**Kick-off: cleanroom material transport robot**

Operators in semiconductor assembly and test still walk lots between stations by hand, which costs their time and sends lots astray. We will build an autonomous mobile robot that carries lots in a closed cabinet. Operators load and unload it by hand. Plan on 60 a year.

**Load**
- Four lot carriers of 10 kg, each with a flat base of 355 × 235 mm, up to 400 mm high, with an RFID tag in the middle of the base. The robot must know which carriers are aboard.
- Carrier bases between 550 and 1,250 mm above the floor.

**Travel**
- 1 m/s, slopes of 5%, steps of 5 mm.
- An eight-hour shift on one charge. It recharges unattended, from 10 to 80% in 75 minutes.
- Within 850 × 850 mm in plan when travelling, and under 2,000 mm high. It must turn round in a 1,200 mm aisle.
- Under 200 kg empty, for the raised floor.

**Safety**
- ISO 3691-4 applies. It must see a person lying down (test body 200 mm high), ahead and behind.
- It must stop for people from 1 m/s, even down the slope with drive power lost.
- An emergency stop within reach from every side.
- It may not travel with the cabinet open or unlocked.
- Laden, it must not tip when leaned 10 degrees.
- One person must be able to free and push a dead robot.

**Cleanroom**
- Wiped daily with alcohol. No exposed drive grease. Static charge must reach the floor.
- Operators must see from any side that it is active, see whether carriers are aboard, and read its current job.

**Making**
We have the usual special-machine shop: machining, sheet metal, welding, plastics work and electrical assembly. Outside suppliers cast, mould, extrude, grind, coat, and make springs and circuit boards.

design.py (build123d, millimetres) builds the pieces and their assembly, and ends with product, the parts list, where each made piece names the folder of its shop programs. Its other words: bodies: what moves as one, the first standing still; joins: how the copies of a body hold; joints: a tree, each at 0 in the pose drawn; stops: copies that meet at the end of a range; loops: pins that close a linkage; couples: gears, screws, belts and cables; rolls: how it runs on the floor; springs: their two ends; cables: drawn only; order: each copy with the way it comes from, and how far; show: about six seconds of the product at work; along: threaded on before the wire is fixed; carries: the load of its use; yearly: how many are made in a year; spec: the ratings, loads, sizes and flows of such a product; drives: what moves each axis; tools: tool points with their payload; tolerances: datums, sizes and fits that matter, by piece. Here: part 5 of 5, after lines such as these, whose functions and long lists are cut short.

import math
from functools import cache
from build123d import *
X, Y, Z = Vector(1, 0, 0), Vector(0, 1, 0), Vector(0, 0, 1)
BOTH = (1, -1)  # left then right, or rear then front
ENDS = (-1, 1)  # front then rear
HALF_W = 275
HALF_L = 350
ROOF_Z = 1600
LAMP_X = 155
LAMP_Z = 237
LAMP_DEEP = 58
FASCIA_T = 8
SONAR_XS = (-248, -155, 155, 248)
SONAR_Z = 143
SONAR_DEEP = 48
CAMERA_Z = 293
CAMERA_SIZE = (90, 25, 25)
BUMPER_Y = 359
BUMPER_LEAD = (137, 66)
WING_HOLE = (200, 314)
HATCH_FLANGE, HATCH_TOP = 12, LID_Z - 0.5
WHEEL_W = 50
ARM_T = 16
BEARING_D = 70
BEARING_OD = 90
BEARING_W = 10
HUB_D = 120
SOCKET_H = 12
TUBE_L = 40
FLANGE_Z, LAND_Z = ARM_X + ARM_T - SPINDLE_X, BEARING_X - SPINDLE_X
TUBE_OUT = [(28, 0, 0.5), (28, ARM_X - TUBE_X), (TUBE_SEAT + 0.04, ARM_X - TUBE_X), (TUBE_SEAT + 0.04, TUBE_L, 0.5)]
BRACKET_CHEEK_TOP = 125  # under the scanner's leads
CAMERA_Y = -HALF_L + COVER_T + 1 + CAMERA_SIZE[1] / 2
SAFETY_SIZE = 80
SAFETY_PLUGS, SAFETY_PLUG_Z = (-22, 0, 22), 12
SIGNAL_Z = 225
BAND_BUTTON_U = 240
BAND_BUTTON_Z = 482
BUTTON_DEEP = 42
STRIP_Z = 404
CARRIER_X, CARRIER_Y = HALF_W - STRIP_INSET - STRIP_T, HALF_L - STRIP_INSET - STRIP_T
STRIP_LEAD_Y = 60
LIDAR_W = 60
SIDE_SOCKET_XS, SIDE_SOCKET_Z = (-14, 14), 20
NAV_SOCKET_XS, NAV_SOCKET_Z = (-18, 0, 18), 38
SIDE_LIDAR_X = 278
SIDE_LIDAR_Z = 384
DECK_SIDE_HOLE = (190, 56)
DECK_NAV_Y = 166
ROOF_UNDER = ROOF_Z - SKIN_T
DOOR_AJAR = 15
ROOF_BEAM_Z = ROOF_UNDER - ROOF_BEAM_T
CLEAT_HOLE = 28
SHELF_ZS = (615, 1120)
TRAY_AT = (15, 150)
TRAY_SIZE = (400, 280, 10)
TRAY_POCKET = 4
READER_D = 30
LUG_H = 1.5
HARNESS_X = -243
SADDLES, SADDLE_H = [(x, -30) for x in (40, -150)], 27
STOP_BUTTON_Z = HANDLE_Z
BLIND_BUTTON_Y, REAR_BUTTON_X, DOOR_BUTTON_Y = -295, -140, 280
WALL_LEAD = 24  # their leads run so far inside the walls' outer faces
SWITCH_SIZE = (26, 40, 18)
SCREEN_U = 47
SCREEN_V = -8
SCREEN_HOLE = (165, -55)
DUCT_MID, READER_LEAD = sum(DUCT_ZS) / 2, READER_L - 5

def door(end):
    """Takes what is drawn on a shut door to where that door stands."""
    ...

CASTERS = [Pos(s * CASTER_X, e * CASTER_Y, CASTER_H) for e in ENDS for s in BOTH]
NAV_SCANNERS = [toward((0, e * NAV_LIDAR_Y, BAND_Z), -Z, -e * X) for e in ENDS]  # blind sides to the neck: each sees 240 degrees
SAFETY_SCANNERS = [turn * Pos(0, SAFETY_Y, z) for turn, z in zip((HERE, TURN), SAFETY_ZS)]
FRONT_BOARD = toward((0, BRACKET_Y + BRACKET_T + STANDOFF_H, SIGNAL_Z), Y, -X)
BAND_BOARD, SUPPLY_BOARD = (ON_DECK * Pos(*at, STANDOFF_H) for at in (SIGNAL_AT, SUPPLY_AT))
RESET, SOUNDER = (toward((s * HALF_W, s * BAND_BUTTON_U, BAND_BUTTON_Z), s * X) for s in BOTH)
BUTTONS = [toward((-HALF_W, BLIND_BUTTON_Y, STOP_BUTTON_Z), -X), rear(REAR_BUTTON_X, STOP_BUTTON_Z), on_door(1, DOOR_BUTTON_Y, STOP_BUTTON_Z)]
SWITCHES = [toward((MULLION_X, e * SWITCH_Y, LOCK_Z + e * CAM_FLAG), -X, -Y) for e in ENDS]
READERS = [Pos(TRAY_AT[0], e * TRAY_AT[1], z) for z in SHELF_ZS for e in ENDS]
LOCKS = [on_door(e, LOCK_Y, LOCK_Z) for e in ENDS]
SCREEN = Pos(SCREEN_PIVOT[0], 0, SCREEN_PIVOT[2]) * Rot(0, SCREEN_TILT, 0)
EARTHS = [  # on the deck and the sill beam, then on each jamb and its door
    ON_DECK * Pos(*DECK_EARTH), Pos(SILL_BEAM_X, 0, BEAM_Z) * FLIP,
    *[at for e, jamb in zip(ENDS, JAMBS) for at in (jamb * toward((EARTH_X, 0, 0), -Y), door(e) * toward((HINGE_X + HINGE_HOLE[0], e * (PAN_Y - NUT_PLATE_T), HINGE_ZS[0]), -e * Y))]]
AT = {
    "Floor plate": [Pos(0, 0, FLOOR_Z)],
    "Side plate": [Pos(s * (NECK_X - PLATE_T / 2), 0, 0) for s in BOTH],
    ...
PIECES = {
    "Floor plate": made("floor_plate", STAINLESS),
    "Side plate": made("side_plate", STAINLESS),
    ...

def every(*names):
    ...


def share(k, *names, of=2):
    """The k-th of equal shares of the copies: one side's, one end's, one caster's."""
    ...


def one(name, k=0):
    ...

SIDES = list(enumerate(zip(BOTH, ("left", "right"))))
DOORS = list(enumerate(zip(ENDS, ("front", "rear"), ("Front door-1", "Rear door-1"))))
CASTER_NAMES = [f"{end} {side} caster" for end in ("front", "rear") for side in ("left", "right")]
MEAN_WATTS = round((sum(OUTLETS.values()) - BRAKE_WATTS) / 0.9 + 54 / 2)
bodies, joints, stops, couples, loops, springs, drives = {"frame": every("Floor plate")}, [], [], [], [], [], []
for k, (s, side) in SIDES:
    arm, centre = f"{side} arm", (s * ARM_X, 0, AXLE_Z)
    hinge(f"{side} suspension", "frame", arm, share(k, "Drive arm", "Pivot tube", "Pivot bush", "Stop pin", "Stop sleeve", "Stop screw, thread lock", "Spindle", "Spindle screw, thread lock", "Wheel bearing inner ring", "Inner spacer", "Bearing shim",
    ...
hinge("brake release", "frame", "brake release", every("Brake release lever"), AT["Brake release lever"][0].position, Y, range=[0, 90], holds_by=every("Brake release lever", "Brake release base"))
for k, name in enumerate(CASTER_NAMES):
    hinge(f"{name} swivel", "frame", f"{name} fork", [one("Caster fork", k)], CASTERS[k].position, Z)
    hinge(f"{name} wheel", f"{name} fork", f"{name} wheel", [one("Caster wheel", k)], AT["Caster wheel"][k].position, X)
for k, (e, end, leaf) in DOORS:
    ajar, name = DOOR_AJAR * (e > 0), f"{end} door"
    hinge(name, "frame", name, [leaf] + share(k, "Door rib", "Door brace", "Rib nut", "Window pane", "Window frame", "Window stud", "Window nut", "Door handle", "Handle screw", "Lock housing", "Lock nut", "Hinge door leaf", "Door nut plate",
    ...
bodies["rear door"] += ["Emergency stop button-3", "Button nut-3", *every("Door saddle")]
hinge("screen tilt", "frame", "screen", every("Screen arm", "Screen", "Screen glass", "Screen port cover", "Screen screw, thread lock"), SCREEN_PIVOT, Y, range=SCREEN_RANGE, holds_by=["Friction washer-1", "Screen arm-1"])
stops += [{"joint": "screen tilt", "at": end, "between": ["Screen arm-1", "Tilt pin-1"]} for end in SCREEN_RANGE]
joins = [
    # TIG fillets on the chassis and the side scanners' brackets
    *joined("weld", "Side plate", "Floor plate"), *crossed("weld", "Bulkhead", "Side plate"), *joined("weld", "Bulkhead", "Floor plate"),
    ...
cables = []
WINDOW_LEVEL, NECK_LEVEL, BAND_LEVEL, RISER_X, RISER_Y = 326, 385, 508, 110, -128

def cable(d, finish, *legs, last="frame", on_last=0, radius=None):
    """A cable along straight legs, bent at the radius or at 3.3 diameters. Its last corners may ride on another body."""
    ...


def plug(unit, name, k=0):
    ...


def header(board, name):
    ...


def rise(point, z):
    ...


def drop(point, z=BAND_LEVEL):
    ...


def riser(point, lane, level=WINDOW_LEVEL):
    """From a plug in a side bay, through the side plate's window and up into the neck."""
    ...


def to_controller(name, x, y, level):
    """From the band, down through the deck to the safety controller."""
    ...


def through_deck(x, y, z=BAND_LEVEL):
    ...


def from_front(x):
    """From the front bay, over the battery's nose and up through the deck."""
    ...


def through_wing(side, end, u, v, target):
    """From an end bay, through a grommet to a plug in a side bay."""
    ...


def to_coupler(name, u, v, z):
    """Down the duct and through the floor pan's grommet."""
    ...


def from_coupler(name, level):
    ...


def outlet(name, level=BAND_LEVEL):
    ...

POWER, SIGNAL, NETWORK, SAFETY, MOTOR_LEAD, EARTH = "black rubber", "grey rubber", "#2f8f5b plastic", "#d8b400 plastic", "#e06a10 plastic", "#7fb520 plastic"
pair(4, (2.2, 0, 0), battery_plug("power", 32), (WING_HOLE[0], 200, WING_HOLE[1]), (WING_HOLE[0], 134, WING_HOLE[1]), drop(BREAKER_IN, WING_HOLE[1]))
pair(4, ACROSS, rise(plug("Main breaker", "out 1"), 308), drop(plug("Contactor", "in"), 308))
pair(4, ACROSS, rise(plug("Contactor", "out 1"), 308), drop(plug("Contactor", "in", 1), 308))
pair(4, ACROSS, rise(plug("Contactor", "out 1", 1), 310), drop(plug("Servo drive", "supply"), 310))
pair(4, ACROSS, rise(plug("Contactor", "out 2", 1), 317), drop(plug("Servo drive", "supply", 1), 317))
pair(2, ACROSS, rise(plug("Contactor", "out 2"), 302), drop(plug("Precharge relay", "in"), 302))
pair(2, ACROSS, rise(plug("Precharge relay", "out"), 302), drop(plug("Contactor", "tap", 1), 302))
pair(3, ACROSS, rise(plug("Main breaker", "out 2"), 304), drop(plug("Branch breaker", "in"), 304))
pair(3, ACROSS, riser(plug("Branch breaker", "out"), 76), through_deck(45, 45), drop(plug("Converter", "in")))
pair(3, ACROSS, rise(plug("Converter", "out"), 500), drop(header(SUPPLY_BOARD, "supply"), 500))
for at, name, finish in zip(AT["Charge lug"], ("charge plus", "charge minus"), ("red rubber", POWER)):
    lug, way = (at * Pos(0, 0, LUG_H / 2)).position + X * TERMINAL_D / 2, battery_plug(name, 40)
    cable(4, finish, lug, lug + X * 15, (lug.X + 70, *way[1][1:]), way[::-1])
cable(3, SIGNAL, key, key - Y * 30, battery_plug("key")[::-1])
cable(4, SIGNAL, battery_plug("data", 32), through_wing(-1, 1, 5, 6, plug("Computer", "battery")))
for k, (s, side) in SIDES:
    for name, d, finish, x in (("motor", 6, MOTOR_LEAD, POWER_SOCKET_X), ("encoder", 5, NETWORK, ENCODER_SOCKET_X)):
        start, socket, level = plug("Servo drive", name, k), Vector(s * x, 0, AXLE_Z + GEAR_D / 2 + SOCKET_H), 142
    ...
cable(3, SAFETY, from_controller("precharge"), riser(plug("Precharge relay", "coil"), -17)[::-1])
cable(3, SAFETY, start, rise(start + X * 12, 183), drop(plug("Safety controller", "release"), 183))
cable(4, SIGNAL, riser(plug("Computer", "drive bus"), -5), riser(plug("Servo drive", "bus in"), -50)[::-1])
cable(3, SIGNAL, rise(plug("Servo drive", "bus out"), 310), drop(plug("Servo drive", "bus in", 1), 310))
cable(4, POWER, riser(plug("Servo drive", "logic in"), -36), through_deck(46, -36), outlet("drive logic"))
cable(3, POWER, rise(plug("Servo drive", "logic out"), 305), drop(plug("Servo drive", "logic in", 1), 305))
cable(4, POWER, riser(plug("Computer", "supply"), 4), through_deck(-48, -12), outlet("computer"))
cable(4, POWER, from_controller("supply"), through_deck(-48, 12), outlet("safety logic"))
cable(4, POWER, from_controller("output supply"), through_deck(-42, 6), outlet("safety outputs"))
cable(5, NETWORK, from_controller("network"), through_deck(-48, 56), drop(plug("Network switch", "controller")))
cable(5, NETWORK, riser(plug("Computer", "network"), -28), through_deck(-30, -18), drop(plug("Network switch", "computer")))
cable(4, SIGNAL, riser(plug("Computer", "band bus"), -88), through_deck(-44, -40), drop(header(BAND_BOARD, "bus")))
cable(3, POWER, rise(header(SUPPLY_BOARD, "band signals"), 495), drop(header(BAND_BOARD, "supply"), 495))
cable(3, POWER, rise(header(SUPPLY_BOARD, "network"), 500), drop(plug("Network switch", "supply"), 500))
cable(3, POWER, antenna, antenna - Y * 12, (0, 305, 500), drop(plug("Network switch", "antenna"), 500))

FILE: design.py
def front_header(name, y):
    point = header(FRONT_BOARD, name)
    return [Vector(point.X, y, point.Z), point]


def behind_scanner(end, k, x, y, z):
    """From a safety scanner's plug along to y, across to x and up to z."""
    start = (SAFETY_SCANNERS[end] * Pos(SAFETY_PLUGS[k], SAFETY_SIZE / 2 + SOCKET_H, SAFETY_PLUG_Z)).position
    across = start.Z if end else BRACKET_CHEEK_TOP + 14  # in front, over the bracket's cheeks
    return [start, (start.X, y, start.Z), (start.X, y, across), (x, y, across), (x, y, z)]


cable(4, POWER, behind_scanner(0, 2, 106, -236, 305), from_front(40), outlet("front safety"))
cable(5, NETWORK, behind_scanner(0, 1, 100, -229, 305), from_front(20), drop(plug("Network switch", "front safety")))
cable(4, SAFETY, behind_scanner(0, 0, -94, -236, WING_HOLE[1] + 7), through_wing(-1, -1, -4, 7, plug("Safety controller", "front safety")))
cable(4, POWER, behind_scanner(1, 0, RISER_X, 124, NECK_LEVEL), through_deck(36, 58), outlet("rear safety"))
cable(5, NETWORK, behind_scanner(1, 1, RISER_X, 114, NECK_LEVEL), through_deck(48, 56), drop(plug("Network switch", "rear safety")))
cable(4, SAFETY, behind_scanner(1, 2, -RISER_X, 88, WINDOW_LEVEL - 9), drop(plug("Safety controller", "rear safety"), WINDOW_LEVEL - 9))
cable(4, POWER, front_header("supply", -225)[::-1], (42, -225, 305), from_front(60), outlet("front signals"))
cable(4, SIGNAL, front_header("bus", -200)[::-1], through_wing(-1, -1, 6, 0, plug("Computer", "front bus")))
camera = Vector(-30, CAMERA_Y + CAMERA_SIZE[1] / 2, CAMERA_Z)
cable(4, POWER, camera, camera + Y * 80, through_wing(-1, -1, 4, 7, plug("Computer", "camera")))
for k, s in enumerate(BOTH):
    lamp = Vector(s * LAMP_X, LAMP_DEEP - FASCIA_T - HALF_L, LAMP_Z)
    cable(4, POWER, lamp, (lamp.X, -215, LAMP_Z), front_header(f"load {1 + 3 * k}", -215))
for k, x in enumerate(SONAR_XS):
    y = -212 + 7 * (abs(x) > LAMP_X)
    cable(4, SIGNAL, (x, SONAR_DEEP - HALF_L, SONAR_Z), (x, y, SONAR_Z), (x, y, SIGNAL_Z - 28), front_header(f"sensor {(3, 4, 1, 2)[k]}", y))
for e, name in zip(ENDS, ("front edge", "rear edge")):
    x, z = -BUMPER_LEAD[0], BUMPER_LEAD[1]
    cable(3, SAFETY, (x, e * BUMPER_Y, z), (x, e * 325, z), (x, e * 325, 114), (x, e * 235, 114), (x, e * 235, WING_HOLE[1]), through_wing(-1, e, -7, 0, plug("Safety controller", name)))

for k, (s, side) in SIDES:
    # the side scanners' leads hang in two loops before they enter the recess
    name, level = f"{side} scanner", BAND_LEVEL - 6
    for e, near, ending in zip(ENDS, SIDE_SOCKET_XS, (to_controller(name, -8, s * 8, level), drop(plug("Network switch", name), level))):
        x, far = s * (SIDE_LIDAR_X + SIDE_SOCKET_Z), e * DECK_SIDE_HOLE[1]
        hole = Vector(s * (DECK_SIDE_HOLE[0] - 5), far, 364)
        cable(3.5, POWER, (x, near, SIDE_LIDAR_Z - LIDAR_W / 2 - SOCKET_H), (x, near, 292), (x, (near + far) / 2, 276), (x, far, 292), (x, far, hole.Z), rise(hole, level), ending)
for k, (e, end, leaf) in DOORS:
    name, level = f"{end} scanner", BAND_LEVEL + 5
    for x, finish, ending in zip(NAV_SOCKET_XS, (POWER, NETWORK, SAFETY), (outlet(name, level), drop(plug("Network switch", name), level), to_controller(name, -8, e * 30, level))):
        socket = (NAV_SCANNERS[k] * Pos(x, -LIDAR_W / 2 - SOCKET_H, NAV_SOCKET_Z)).position
        cable(4, finish, socket, rise(Vector(socket.X, e * DECK_NAV_Y, socket.Z), level), ending)
    for s in BOTH:
        hole = Vector(s * (DECK_SIDE_HOLE[0] + 5), e * STRIP_LEAD_Y, STRIP_Z)
        cable(3, POWER, (s * CARRIER_X, hole.Y, STRIP_Z), rise(hole, 490), drop(header(BAND_BOARD, f"load {2 * k + (s > 0) + 1}"), 490))
    name, sensor, ceiling = f"door {k + 1}", (SWITCHES[k] * Pos(0, SWITCH_SIZE[1] / 2, SWITCH_SIZE[2] / 2)).position, ROOF_UNDER - SADDLE_H + 11
    cable(3, SAFETY, rise(sensor, ROOF_BEAM_Z - 2 * CLEAT_HOLE), [(x + s * 20, lane + 3 * e, ceiling) for (x, lane), s in zip(SADDLES, BOTH)], to_coupler(name, 9, e * 6, ceiling))
    cable(3, SAFETY, from_coupler(name, 515), to_controller(name, -20, 30 + 8 * k, 515))
    for level, z in enumerate(SHELF_ZS):
        reader, number, v = Vector(TRAY_AT[0] - READER_D / 2, e * TRAY_AT[1], z - READER_LEAD), 2 * level + k + 1, e * (10 - 4 * level)
        cable(4, SIGNAL, reader, reader - X * 40, (-195, v, reader.Z), to_coupler(f"reader {number}", 2 - 4 * level, v, reader.Z))
        cable(4, SIGNAL, from_coupler(f"reader {number}", 495), drop(header(BAND_BOARD, f"sensor {number}"), 495))
    on_jamb, on_leaf = (at * Pos(0, 0, LUG_H / 2) for at in EARTHS[2 * k + 2:2 * k + 4])
    start, finish, inward = on_jamb.position - Z * 4.5, on_leaf.position + Z * 4.5, on_leaf.z_axis.direction
    cable(1.5, EARTH, start, start - Z * 20, start - Z * 60 - Y * e * 20, finish + Z * 80 + inward * 42, finish + Z * 20, finish, last=f"{end} door", on_last=3)
for s, at, name in zip(BOTH, (RESET, SOUNDER), ("reset", "sounder")):
    way = [(s * x, s * y, z) for x, y, z in ((220, BAND_BUTTON_U, BAND_BUTTON_Z), (220, 190, BAND_BUTTON_Z), (130, 190, 512))]
    cable(3, SAFETY, (at * Pos(0, 0, -BUTTON_DEEP)).position, way, to_controller(name, -34, 41 - 3 * s, 512))
# The stop buttons are chained from the coupler to the rear door, with a loop that hangs at its hinge
wall_x, wall_y, level, low = WALL_LEAD - HALF_W, HALF_L - WALL_LEAD, STOP_BUTTON_Z, STOP_BUTTON_Z - 150
cable(4, SAFETY, from_coupler("button", 512), to_controller("buttons", -34, 30, 512))
cable(4, SAFETY, (wall_x, BLIND_BUTTON_Y + 11, level), to_coupler("button", wall_x - HARNESS_X, 12, level))
cable(4, SAFETY, (wall_x - 6, BLIND_BUTTON_Y + 11, level), (wall_x - 6, wall_y, level), (REAR_BUTTON_X - 11, wall_y, level))
on_leaf = [(30, 292, low), (30, 292, level), (65, wall_y, level), (215, wall_y, level), (215, DOOR_BUTTON_Y, level), (HALF_W - BUTTON_DEEP, DOOR_BUTTON_Y, level)]
cable(4, SAFETY, (REAR_BUTTON_X + 11, wall_y, level), (-50, wall_y, level), (2, 294, level), (2, 294, low), [(door(1) * Pos(point)).position for point in on_leaf], last="rear door", on_last=len(on_leaf))

for k, (name, d, ending) in enumerate((("screen supply", 4, outlet("screen", 505)), ("screen", 5, [*riser(plug("Computer", "screen"), -62), *through_deck(-30, -40, 505)][::-1]))):
    y, ceiling = SCREEN_HOLE[1] - 3 + 6 * k, ROOF_UNDER - SADDLE_H + 4
    socket = (SCREEN * Pos(SCREEN_U, y, SCREEN_V + 8)).position
    way = [socket, (SCREEN * Pos(SCREEN_U - 25, y, SCREEN_V + 8)).position, (SCREEN_HOLE[0], y, ROOF_Z + 34), (SCREEN_HOLE[0], y, ceiling),
           *[(x + s * 20, lane - 3 + 6 * k, ceiling) for (x, lane), s in zip(SADDLES, BOTH)], *to_coupler(name, -10, -8 + 6 * k, ceiling)]
    cable(d, POWER, way[::-1], last="screen", on_last=2)
    cable(d, POWER, from_coupler(name, 505), ending)
on_deck, on_beam = ((at * Pos(0, 0, LUG_H / 2)).position for at in EARTHS[:2])
cable(1.5, EARTH, on_deck + X * 4.5, on_deck + X * 30, on_beam - X * 100 - Z * 30, on_beam - X * 40, on_beam - X * 4.5)


# The order of assembly
def put(copies, way=None, travel=30, **more):
    copies = every(copies) if isinstance(copies, str) and copies in AT else [copies] if isinstance(copies, str) else copies
    return {"put": copies, **({"from": way, "travel": travel} if way is not None else {}), **more}


def screw(copies, travel=30):
    """Screws, nuts and the like come along their own axis; all of one step lie the same way."""
    copies = every(copies) if isinstance(copies, str) else copies
    name, _, number = copies[0].rpartition("-")
    return put(copies, AT[name][int(number) - 1].z_axis.direction, travel)


def from_doorway(name, k):
    """In through the gap between the doors, and up to its place."""
    at = AT[name][k].position
    return put([one(name, k)], path=[-Z * 60, Vector(180 - at.X, 50 - at.Y, 0), X * 220])


def group(name, *steps):
    return {"group": name, "steps": list(steps)}


def earth(k):
    return [screw([one("Earth lug", k)]), screw([one("Earth screw", k)])]


def stop_button(k):
    return [screw([one("Emergency stop button", k)], 50), screw([one("Button nut", k)], 50)]


def with_nuts(name, k, nuts):
    """A sheet piece gets its clinch nuts before it is welded in."""
    return group(f"{name.lower()} {k + 1}", put([one(name, k)]), screw(nuts))


order = [
    put("Floor plate"), put("Side plate", Z), *[put(share(k, "Wheel roof"), s * X) for k, (s, _) in SIDES], put("Bulkhead", Z, 410), put("Battery shelf", Y, 330), put("Battery guide", Z),
    *[put(share(k, "Caster plate"), e * Y, 165) for k, e in enumerate(ENDS)], put("Top frame", Z),
]
for k, (s, side) in SIDES:
    out, near, far = s * X, 2 * k, 2 * k + 1
    order += [
        group(f"{side} hub", put(share(k, "Wheel hub")), put(share(k, "Tyre", "Tyre band"), out, 60), put(share(k, "Hub seal"), -out)),
        group(f"{side} gear motor", put(share(k, "Gearbox housing", "Gearbox output", "Gearbox input")), put(share(k, "Motor stator", "Motor rotor", "Motor brake", "Motor encoder"), -out), screw(share(k, "Motor screw, thread lock"), 130),
              screw(share(k, "Clamp screw"), 45)),
        group(f"{side} cap", put(share(k, "Wheel cap")), put(share(k, "Cap O-ring"), -out), screw(share(k, "Coupling pin"))),
        group(f"{side} flange", put(share(k, "Drive flange")), put(share(k, "Coupling bush"), out)),
        group(f"{side} fork", put(share(k, "Pivot fork")), screw(share(k, "Fork dowel"))),
        group(f"{side} drive unit", put(share(k, "Drive arm")), put(share(k, "Pivot tube"), -out), put([one("Pivot bush", near)], -out), put([one("Pivot bush", far)], out),
              put(share(k, "Spindle"), out), screw(share(k, "Spindle screw, thread lock")), put(share(k, "Stop pin"), -out), screw(share(k, "Stop screw, thread lock")), put(share(k, "Stop sleeve"), -out),
              put([one("Spring seat", near)], Z), screw([one("Seat screw, thread lock", near)]), put(f"@{side} hub", out, 60),
              put(share(near, "Wheel bearing inner ring", "Wheel bearing outer ring", of=4), out, 50), put(share(k, "Inner spacer"), out, 40), put(share(k, "Outer spacer"), out, 40),
              put(share(far, "Wheel bearing inner ring", "Wheel bearing outer ring", of=4), out), put(share(k, "Bearing shim"), out), put(f"@{side} gear motor", -out, 120), put(share(k, "Bearing retainer"), out), screw(share(k, "Gearbox screw, thread lock"), 40),
              put(f"@{side} flange", out, 40), screw(share(k, "Shaft washer")), screw(share(k, "Shaft screw, thread lock")),
              put(share(k, "Bearing wave spring"), out), put(f"@{side} cap", out, 40), screw(share(k, "Cap screw, thread lock")),
              put(f"@{side} fork", -Y, 50), put(share(k, "Pivot pin"), out, 80), put(share(k, "Pin clip"), Y, 20)),
        put(f"@{side} drive unit", path=[Y * 5, out * 270]), screw(share(k, "Fork screw, thread lock")),
        group(f"{side} spring plate", put(share(k, "Spring plate")), put([one("Spring seat", far)], -Z), screw([one("Seat screw, thread lock", far)])),
        put(share(k, "Spring"), Z, 90), put(f"@{side} spring plate", Z), screw(share(k, "Spring plate screw, thread lock"), 50),
    ]
for k in range(len(CASTERS)):
    order += [put([one("Caster shim", k)], -Z), put(share(k, "Caster mount", "Caster fork", "Caster wheel", of=4), -Z, 90), screw(share(k, "Caster screw, thread lock", of=4))]
order += [
    group("power panel", put("Power panel"), put("Power rail", X), screw(share(0, "Rail screw")), *[put([copy], X) for copy in every("Contactor", "Precharge relay", "Main breaker", "Branch breaker")], put(share(0, "Rail end stop"), X),
          put("Servo drive", X), screw("Drive screw")),
    group("computer panel", put("Computer panel"), put("Safety rail", -X), screw(share(1, "Rail screw")), put("Safety controller", -X), put(share(1, "Rail end stop"), -X), put("Computer", -X), screw("Computer screw")),
    put("Motor lead edging", Z), *[put(share(k, "Bay edging"), s * X) for k, (s, _) in SIDES],
    put(every("Brake release base", "Brake release lever"), -X, 90), screw("Brake release screw"),
    put("@power panel", X, 150), screw(share(0, "Panel screw")), put("@computer panel", -X, 150), screw(share(1, "Panel screw")),
    *[put(share(k, "Hatch bracket"), s * X, 60) for k, (s, _) in SIDES], screw("Hatch bracket screw", 20),
    put(every("Wing grommet")[:2], Y), put(every("Wing grommet")[2:], -Y),
    group("rear scanner", put("Rear scanner bracket"), put(share(1, "Safety scanner", "Safety scanner window"), Y, 60), screw(share(1, "Safety scanner screw"))),
    put(share(1, "Scanner shim"), Z), put("@rear scanner", Y, 140), screw(share(1, "Bracket screw")), put("Battery", Y, 460), screw("Battery screw"),
    group("front sensors", put("Sensor bracket"), put("Depth camera", Z), screw("Camera screw"), put(share(0, "Safety scanner", "Safety scanner window"), -Y, 60), screw(share(0, "Safety scanner screw")),
          screw(share(0, "Board spacer", of=3)), put(["Signal board-1"], Y), screw(share(0, "Board screw", of=3))),
    put(share(0, "Scanner shim"), Z), put("@front sensors", -Y, 120), screw(share(0, "Bracket screw")),
    *[step for k, e in enumerate(ENDS) for step in (put(share(k, "Bumper anchor"), e * Y, 90), put(share(k, "Anchor screw, thread lock"), path=[Z * 30, e * Y * 90]))],
    group("front cover", put("Front cover"), screw(share(0, "Cover nut")), screw(share(0, "Lid nut")), put("Fascia", -Y), *[put(share(k, "Headlight", "Headlight lens"), -Y, 70) for k in (0, 1)], screw("Headlight nut", 60),
          screw("Ultrasonic sensor", 60), screw("Sensor nut", 60), put("Camera bezel", -Y)),
    group("charge contacts", put("Charge block"), put("Charge pad", Y), screw("Pad screw, thread lock"), *[screw(name) for name in ("Charge terminal", "Charge lug", "Terminal washer", "Terminal screw")]),
    group("rear cover", put("Rear cover"), screw(share(1, "Cover nut")), screw(share(1, "Lid nut")), screw("Hatch nut"), screw("Charge block nut"), put("@charge contacts", Y), screw("Charge block screw, thread lock"),
          screw("Key switch", 50), screw("Key switch nut", 50), put("Battery hatch", Y), screw("Hatch screw")),
]
for k, (e, end, _) in DOORS:
    order += [put(f"@{end} cover", e * Y, 210), screw(share(k, "Cover screw")),
              group(f"{end} bumper", put(share(k, "Bumper")), put(share(k, "Bumper block"), -Z), screw(share(k, "Bumper block screw")), put(share(k, "Bumper edge"), e * Y, 90)),
              put(f"@{end} bumper", e * Y, 90), screw(share(k, "Bumper screw"), 110)]
for k, (s, side) in SIDES:
    order += [put(share(k, "Hatch catch"), s * X), *[screw(share(2 * k + j, "Catch screw", of=4)) for j in (0, 1)],
              group(f"{side} hatch", put(share(k, "Side hatch")), put(share(k, "Hatch pull"), s * X)),
              group(f"{side} scanner", put(share(k, "Scanner bracket")), put(share(k, "Scanner guard"), s * X), put(share(k, "Side scanner", "Side scanner window"), -Z, 90), screw(share(k, "Side scanner screw")))]
order += [
    put("Base lid", Z, 100), screw("Lid screw"),
    group("deck", put("Deck"), put(every("Deck edging", "Scanner lead edging", "Deck grommet"), Z), *earth(0), put("Band post", Z), screw("Band post screw"), put("Buffer post", Z), screw("Buffer post screw"), screw("Buffer"), put("Strip carrier", -Z), screw("Carrier screw"), put("Light strip", -Z, 50),
          put("@left scanner", -Z, 60), put("@right scanner", -Z, 60), screw("Scanner bracket screw"),
          *[put(share(k, "Navigation scanner", "Navigation scanner window"), -Z, 60) for k in (0, 1)], screw("Navigation scanner screw"),
          put(every("Converter", "Network switch", "Harness coupler"), Z), screw("Unit screw"), screw(every("Board spacer")[4:]), put(["Signal board-2", "Supply board-1"], Z), screw(every("Board screw")[4:])),
    put("@deck", Z, 110), screw("Deck screw"),
    *[put(f"@{side} hatch", path=[s * X * HATCH_FLANGE, -Z * 50, s * X * 80]) for _, (s, side) in SIDES],  # up behind the scanner's leads, and in
    *[screw(share(k, "Side hatch screw, thread lock")) for k, _ in SIDES],
    put("Front band panel", -Y), screw(share(0, "End panel screw")), put("Rear band panel", Y), screw(share(1, "End panel screw")), screw("Antenna"), screw("Antenna nut", 16),
    with_nuts("Sill beam", 0, ["Earth nut-1"]), *[with_nuts("Jamb", k, [one("Earth nut", k + 1)]) for k in (0, 1)], *[with_nuts("Shelf ledge", k, share(k, "Ledge nut", of=4)) for k in range(4)],
    group("floor", put("Floor pan"), put("Floor beam", -Z), put("@sill beam 1", -Z), put(every("Jamb foot") + ["Post cleat-1"], Z)),
    group("roof", put("Roof"), put("Roof beam", -Z), put("Stay post", -Z), put(["Post cleat-2"], -Z)),
    group("cabinet", put("Cabinet shell"), *[screw(share(k, "Shell nut plate")) for k in (0, 1)], *[put(f"@shelf ledge {k + 1}", Z) for k in range(4)], put("Cable duct", X), put("@floor", -Z),
          *[put(f"@jamb {k + 1}", -e * Y) for k, e in enumerate(ENDS)], put("@roof", Z, 40),
          put("Harness grommet", Z), put("Reader lead grommet", X), *[put(share(k, "Button lead grommet"), s * Y) for k, s in enumerate(BOTH)], screw("Roof gland"), screw("Gland nut"),
          put("Cable saddle", -Z), put(share(0, "Wall saddle"), X), put(share(1, "Wall saddle"), -Y), *earth(1), *earth(2), *earth(4)),
    put("@cabinet", Z), screw("Buffer screw", 60), *stop_button(0), *stop_button(1),
]
for k, (s, side) in SIDES:  # once the harness is plugged
    order += [group(f"{side} band panel", put(share(k, "Side band panel")), screw(("Reset button", "Sounder")[k], 50), screw([one("Button nut", len(BUTTONS) + k)], 50)),
              put(f"@{side} band panel", s * X, 50), screw(share(k, "Side panel screw"))]
for k in range(len(SHELF_ZS)):
    order += [group(f"shelf {k + 1}", put(share(k, "Shelf")), screw(share(k, "Shelf nut")), screw(share(k, "Tray nut")), screw(share(k, "Tag reader"), 50), screw(share(k, "Reader nut"), 50),
                    put(share(k, "Carrier tray"), Z), screw(share(k, "Tray screw, thread lock"))), put(f"@shelf {k + 1}", X, 520), screw(share(k, "Shelf screw"))]
order += [
    group("centre post", put("Centre post"), put("Door switch", -X), screw("Switch screw")), put("@centre post", X, 50), screw("Post screw"), put("Door gasket", X),
    group("screen", put(every("Screen", "Screen glass", "Screen port cover")), put("Screen arm", -SCREEN.x_axis.direction), screw("Screen screw, thread lock")),
    group("screen foot", put("Screen foot"), screw("Tilt pin")),
    put("@screen foot", Z), screw("Foot screw"), put("Friction washer-1", -Y), put("@screen", -Y, 20), *[put(copy, -Y) for copy in ("Friction washer-2", "Keyed washer", "Disc spring")], screw("Tilt knob"),
]
for k, (e, end, leaf) in DOORS:
    out, inward = LOCKS[k].z_axis.direction, AT["Door nut plate"][2 * k].z_axis.direction
    order += [
        group(f"{end} stay", put(share(k, "Door stay")), put(share(k, "Stay bush"), Z)), put([one("Stay friction washer", 2 * k)], -Z), put(f"@{end} stay", -Z),
        put([one("Stay friction washer", 2 * k + 1)], -Z), put(share(k, "Stay wave washer"), -Z), screw(share(k, "Stay post washer")), screw(share(k, "Stay post screw, thread lock")),
        with_nuts("Door rib", 2 * k + 1, share(k, "Rib nut")),
        group(f"{end} cam", put(share(k, "Lock cam")), screw(share(k, "Switch actuator")), screw(share(k, "Actuator screw, thread lock"))),
        group(f"{end} door", put([leaf]), put(share(k, "Window stud"), out), put([one("Door rib", 2 * k)], -Z), put(share(k, "Door brace"), inward), put(f"@door rib {2 * k + 2}", Z), screw(share(k, "Door nut plate")), *earth(2 * k + 3),
              put(share(k, "Window pane"), -out), put(share(k, "Window frame"), -out), screw(share(k, "Window nut")), put(share(k, "Door handle"), out), screw(share(k, "Handle screw")),
              put(share(k, "Lock housing", "Lock key"), out, 40), screw(share(k, "Lock nut"), 40), put(f"@{end} cam", -out), screw(share(k, "Cam washer")), screw(share(k, "Cam screw, thread lock")),
              *([*stop_button(2), put("Door saddle", inward)] if e > 0 else []),
              *[put(share(2 * k + j, "Hinge fixed leaf", "Hinge door leaf", of=4), -inward) for j in (0, 1)], screw(share(k, "Door hinge screw"))),
        put(f"@{end} door", path=[e * Y * 30, X * 20, e * Y * 330]), screw(share(k, "Shell hinge screw")),
        *[from_doorway(name, k) for name in ("Stay washer", "Stay pivot screw, thread lock")],
    ]

product = {
    "name": "Cleanroom material transport robot",
    "yearly": 60,
    "pieces": PIECES,
    "bodies": bodies,
    "joins": joins,
    "joints": joints,
    "stops": stops,
    "loops": loops,
    "couples": couples,
    "springs": springs,
    "drives": drives,
    "tools": [{"on": one("Carrier tray", k), "at": at.position + Z * (TRAY_SIZE[2] - TRAY_POCKET) + X * 60, "payload_kg": 10} for k, at in enumerate(READERS)],
    "carries": [{"on": every("Carrier tray"), "newtons": 400}],
    "rolls": {"along": -Y, "wheels": [[f"{side} wheel", one("Tyre", k)] for k, (_, side) in SIDES] + [[f"{name} wheel", one("Caster wheel", k)] for k, name in enumerate(CASTER_NAMES)]},
    "tolerances": {
        "Spindle": {"features": [{"at": [BEARING_D / 2, 0, LAND_Z + BEARING_W / 2], "size": "h6", "ra": 0.8}]},
        # the tyre's band closes the hub's bore by 0.03, to about M7, for the turning outer rings
        "Wheel hub": {"features": [{"at": [BEARING_OD / 2, 0, WHEEL_W / 2], "size": "H7", "ra": 0.8}, {"at": [HUB_D / 2, 0, WHEEL_W / 2], "size": [-0.017, 0.017]}]},
        "Pivot tube": {"features": [{"at": [TUBE_OUT[-1][0] / 2, 0, TUBE_L - ARM_T / 2], "size": [-0.005, 0.008]}]},  # 22 s6, in the arm's H7
    },
    "cables": cables,
    "order": order,
    "show": [
        {"move": {"rear door": -DOOR_AJAR}, "seconds": 0.5},
        {"move": {"rear lock": 90}, "seconds": 0.3},
        {"light": True, "seconds": 0.3},
        {"move": {"roll": 700}, "seconds": 2},
        {"move": {"front lock": -90, "rear lock": 0, "screen tilt": -25}, "seconds": 0.6},
        {"move": {"front door": 100, "rear door": 100 - DOOR_AJAR}, "seconds": 1.3},
        {"move": {"front door": 0, "rear door": 0, "screen tilt": 0}, "seconds": 1.2},
    ],
    "spec": {"size": [756, 796, 1754],
             "grams": 145000,
             "volts": 48, "watts": MEAN_WATTS, "run_hours": 8},
}
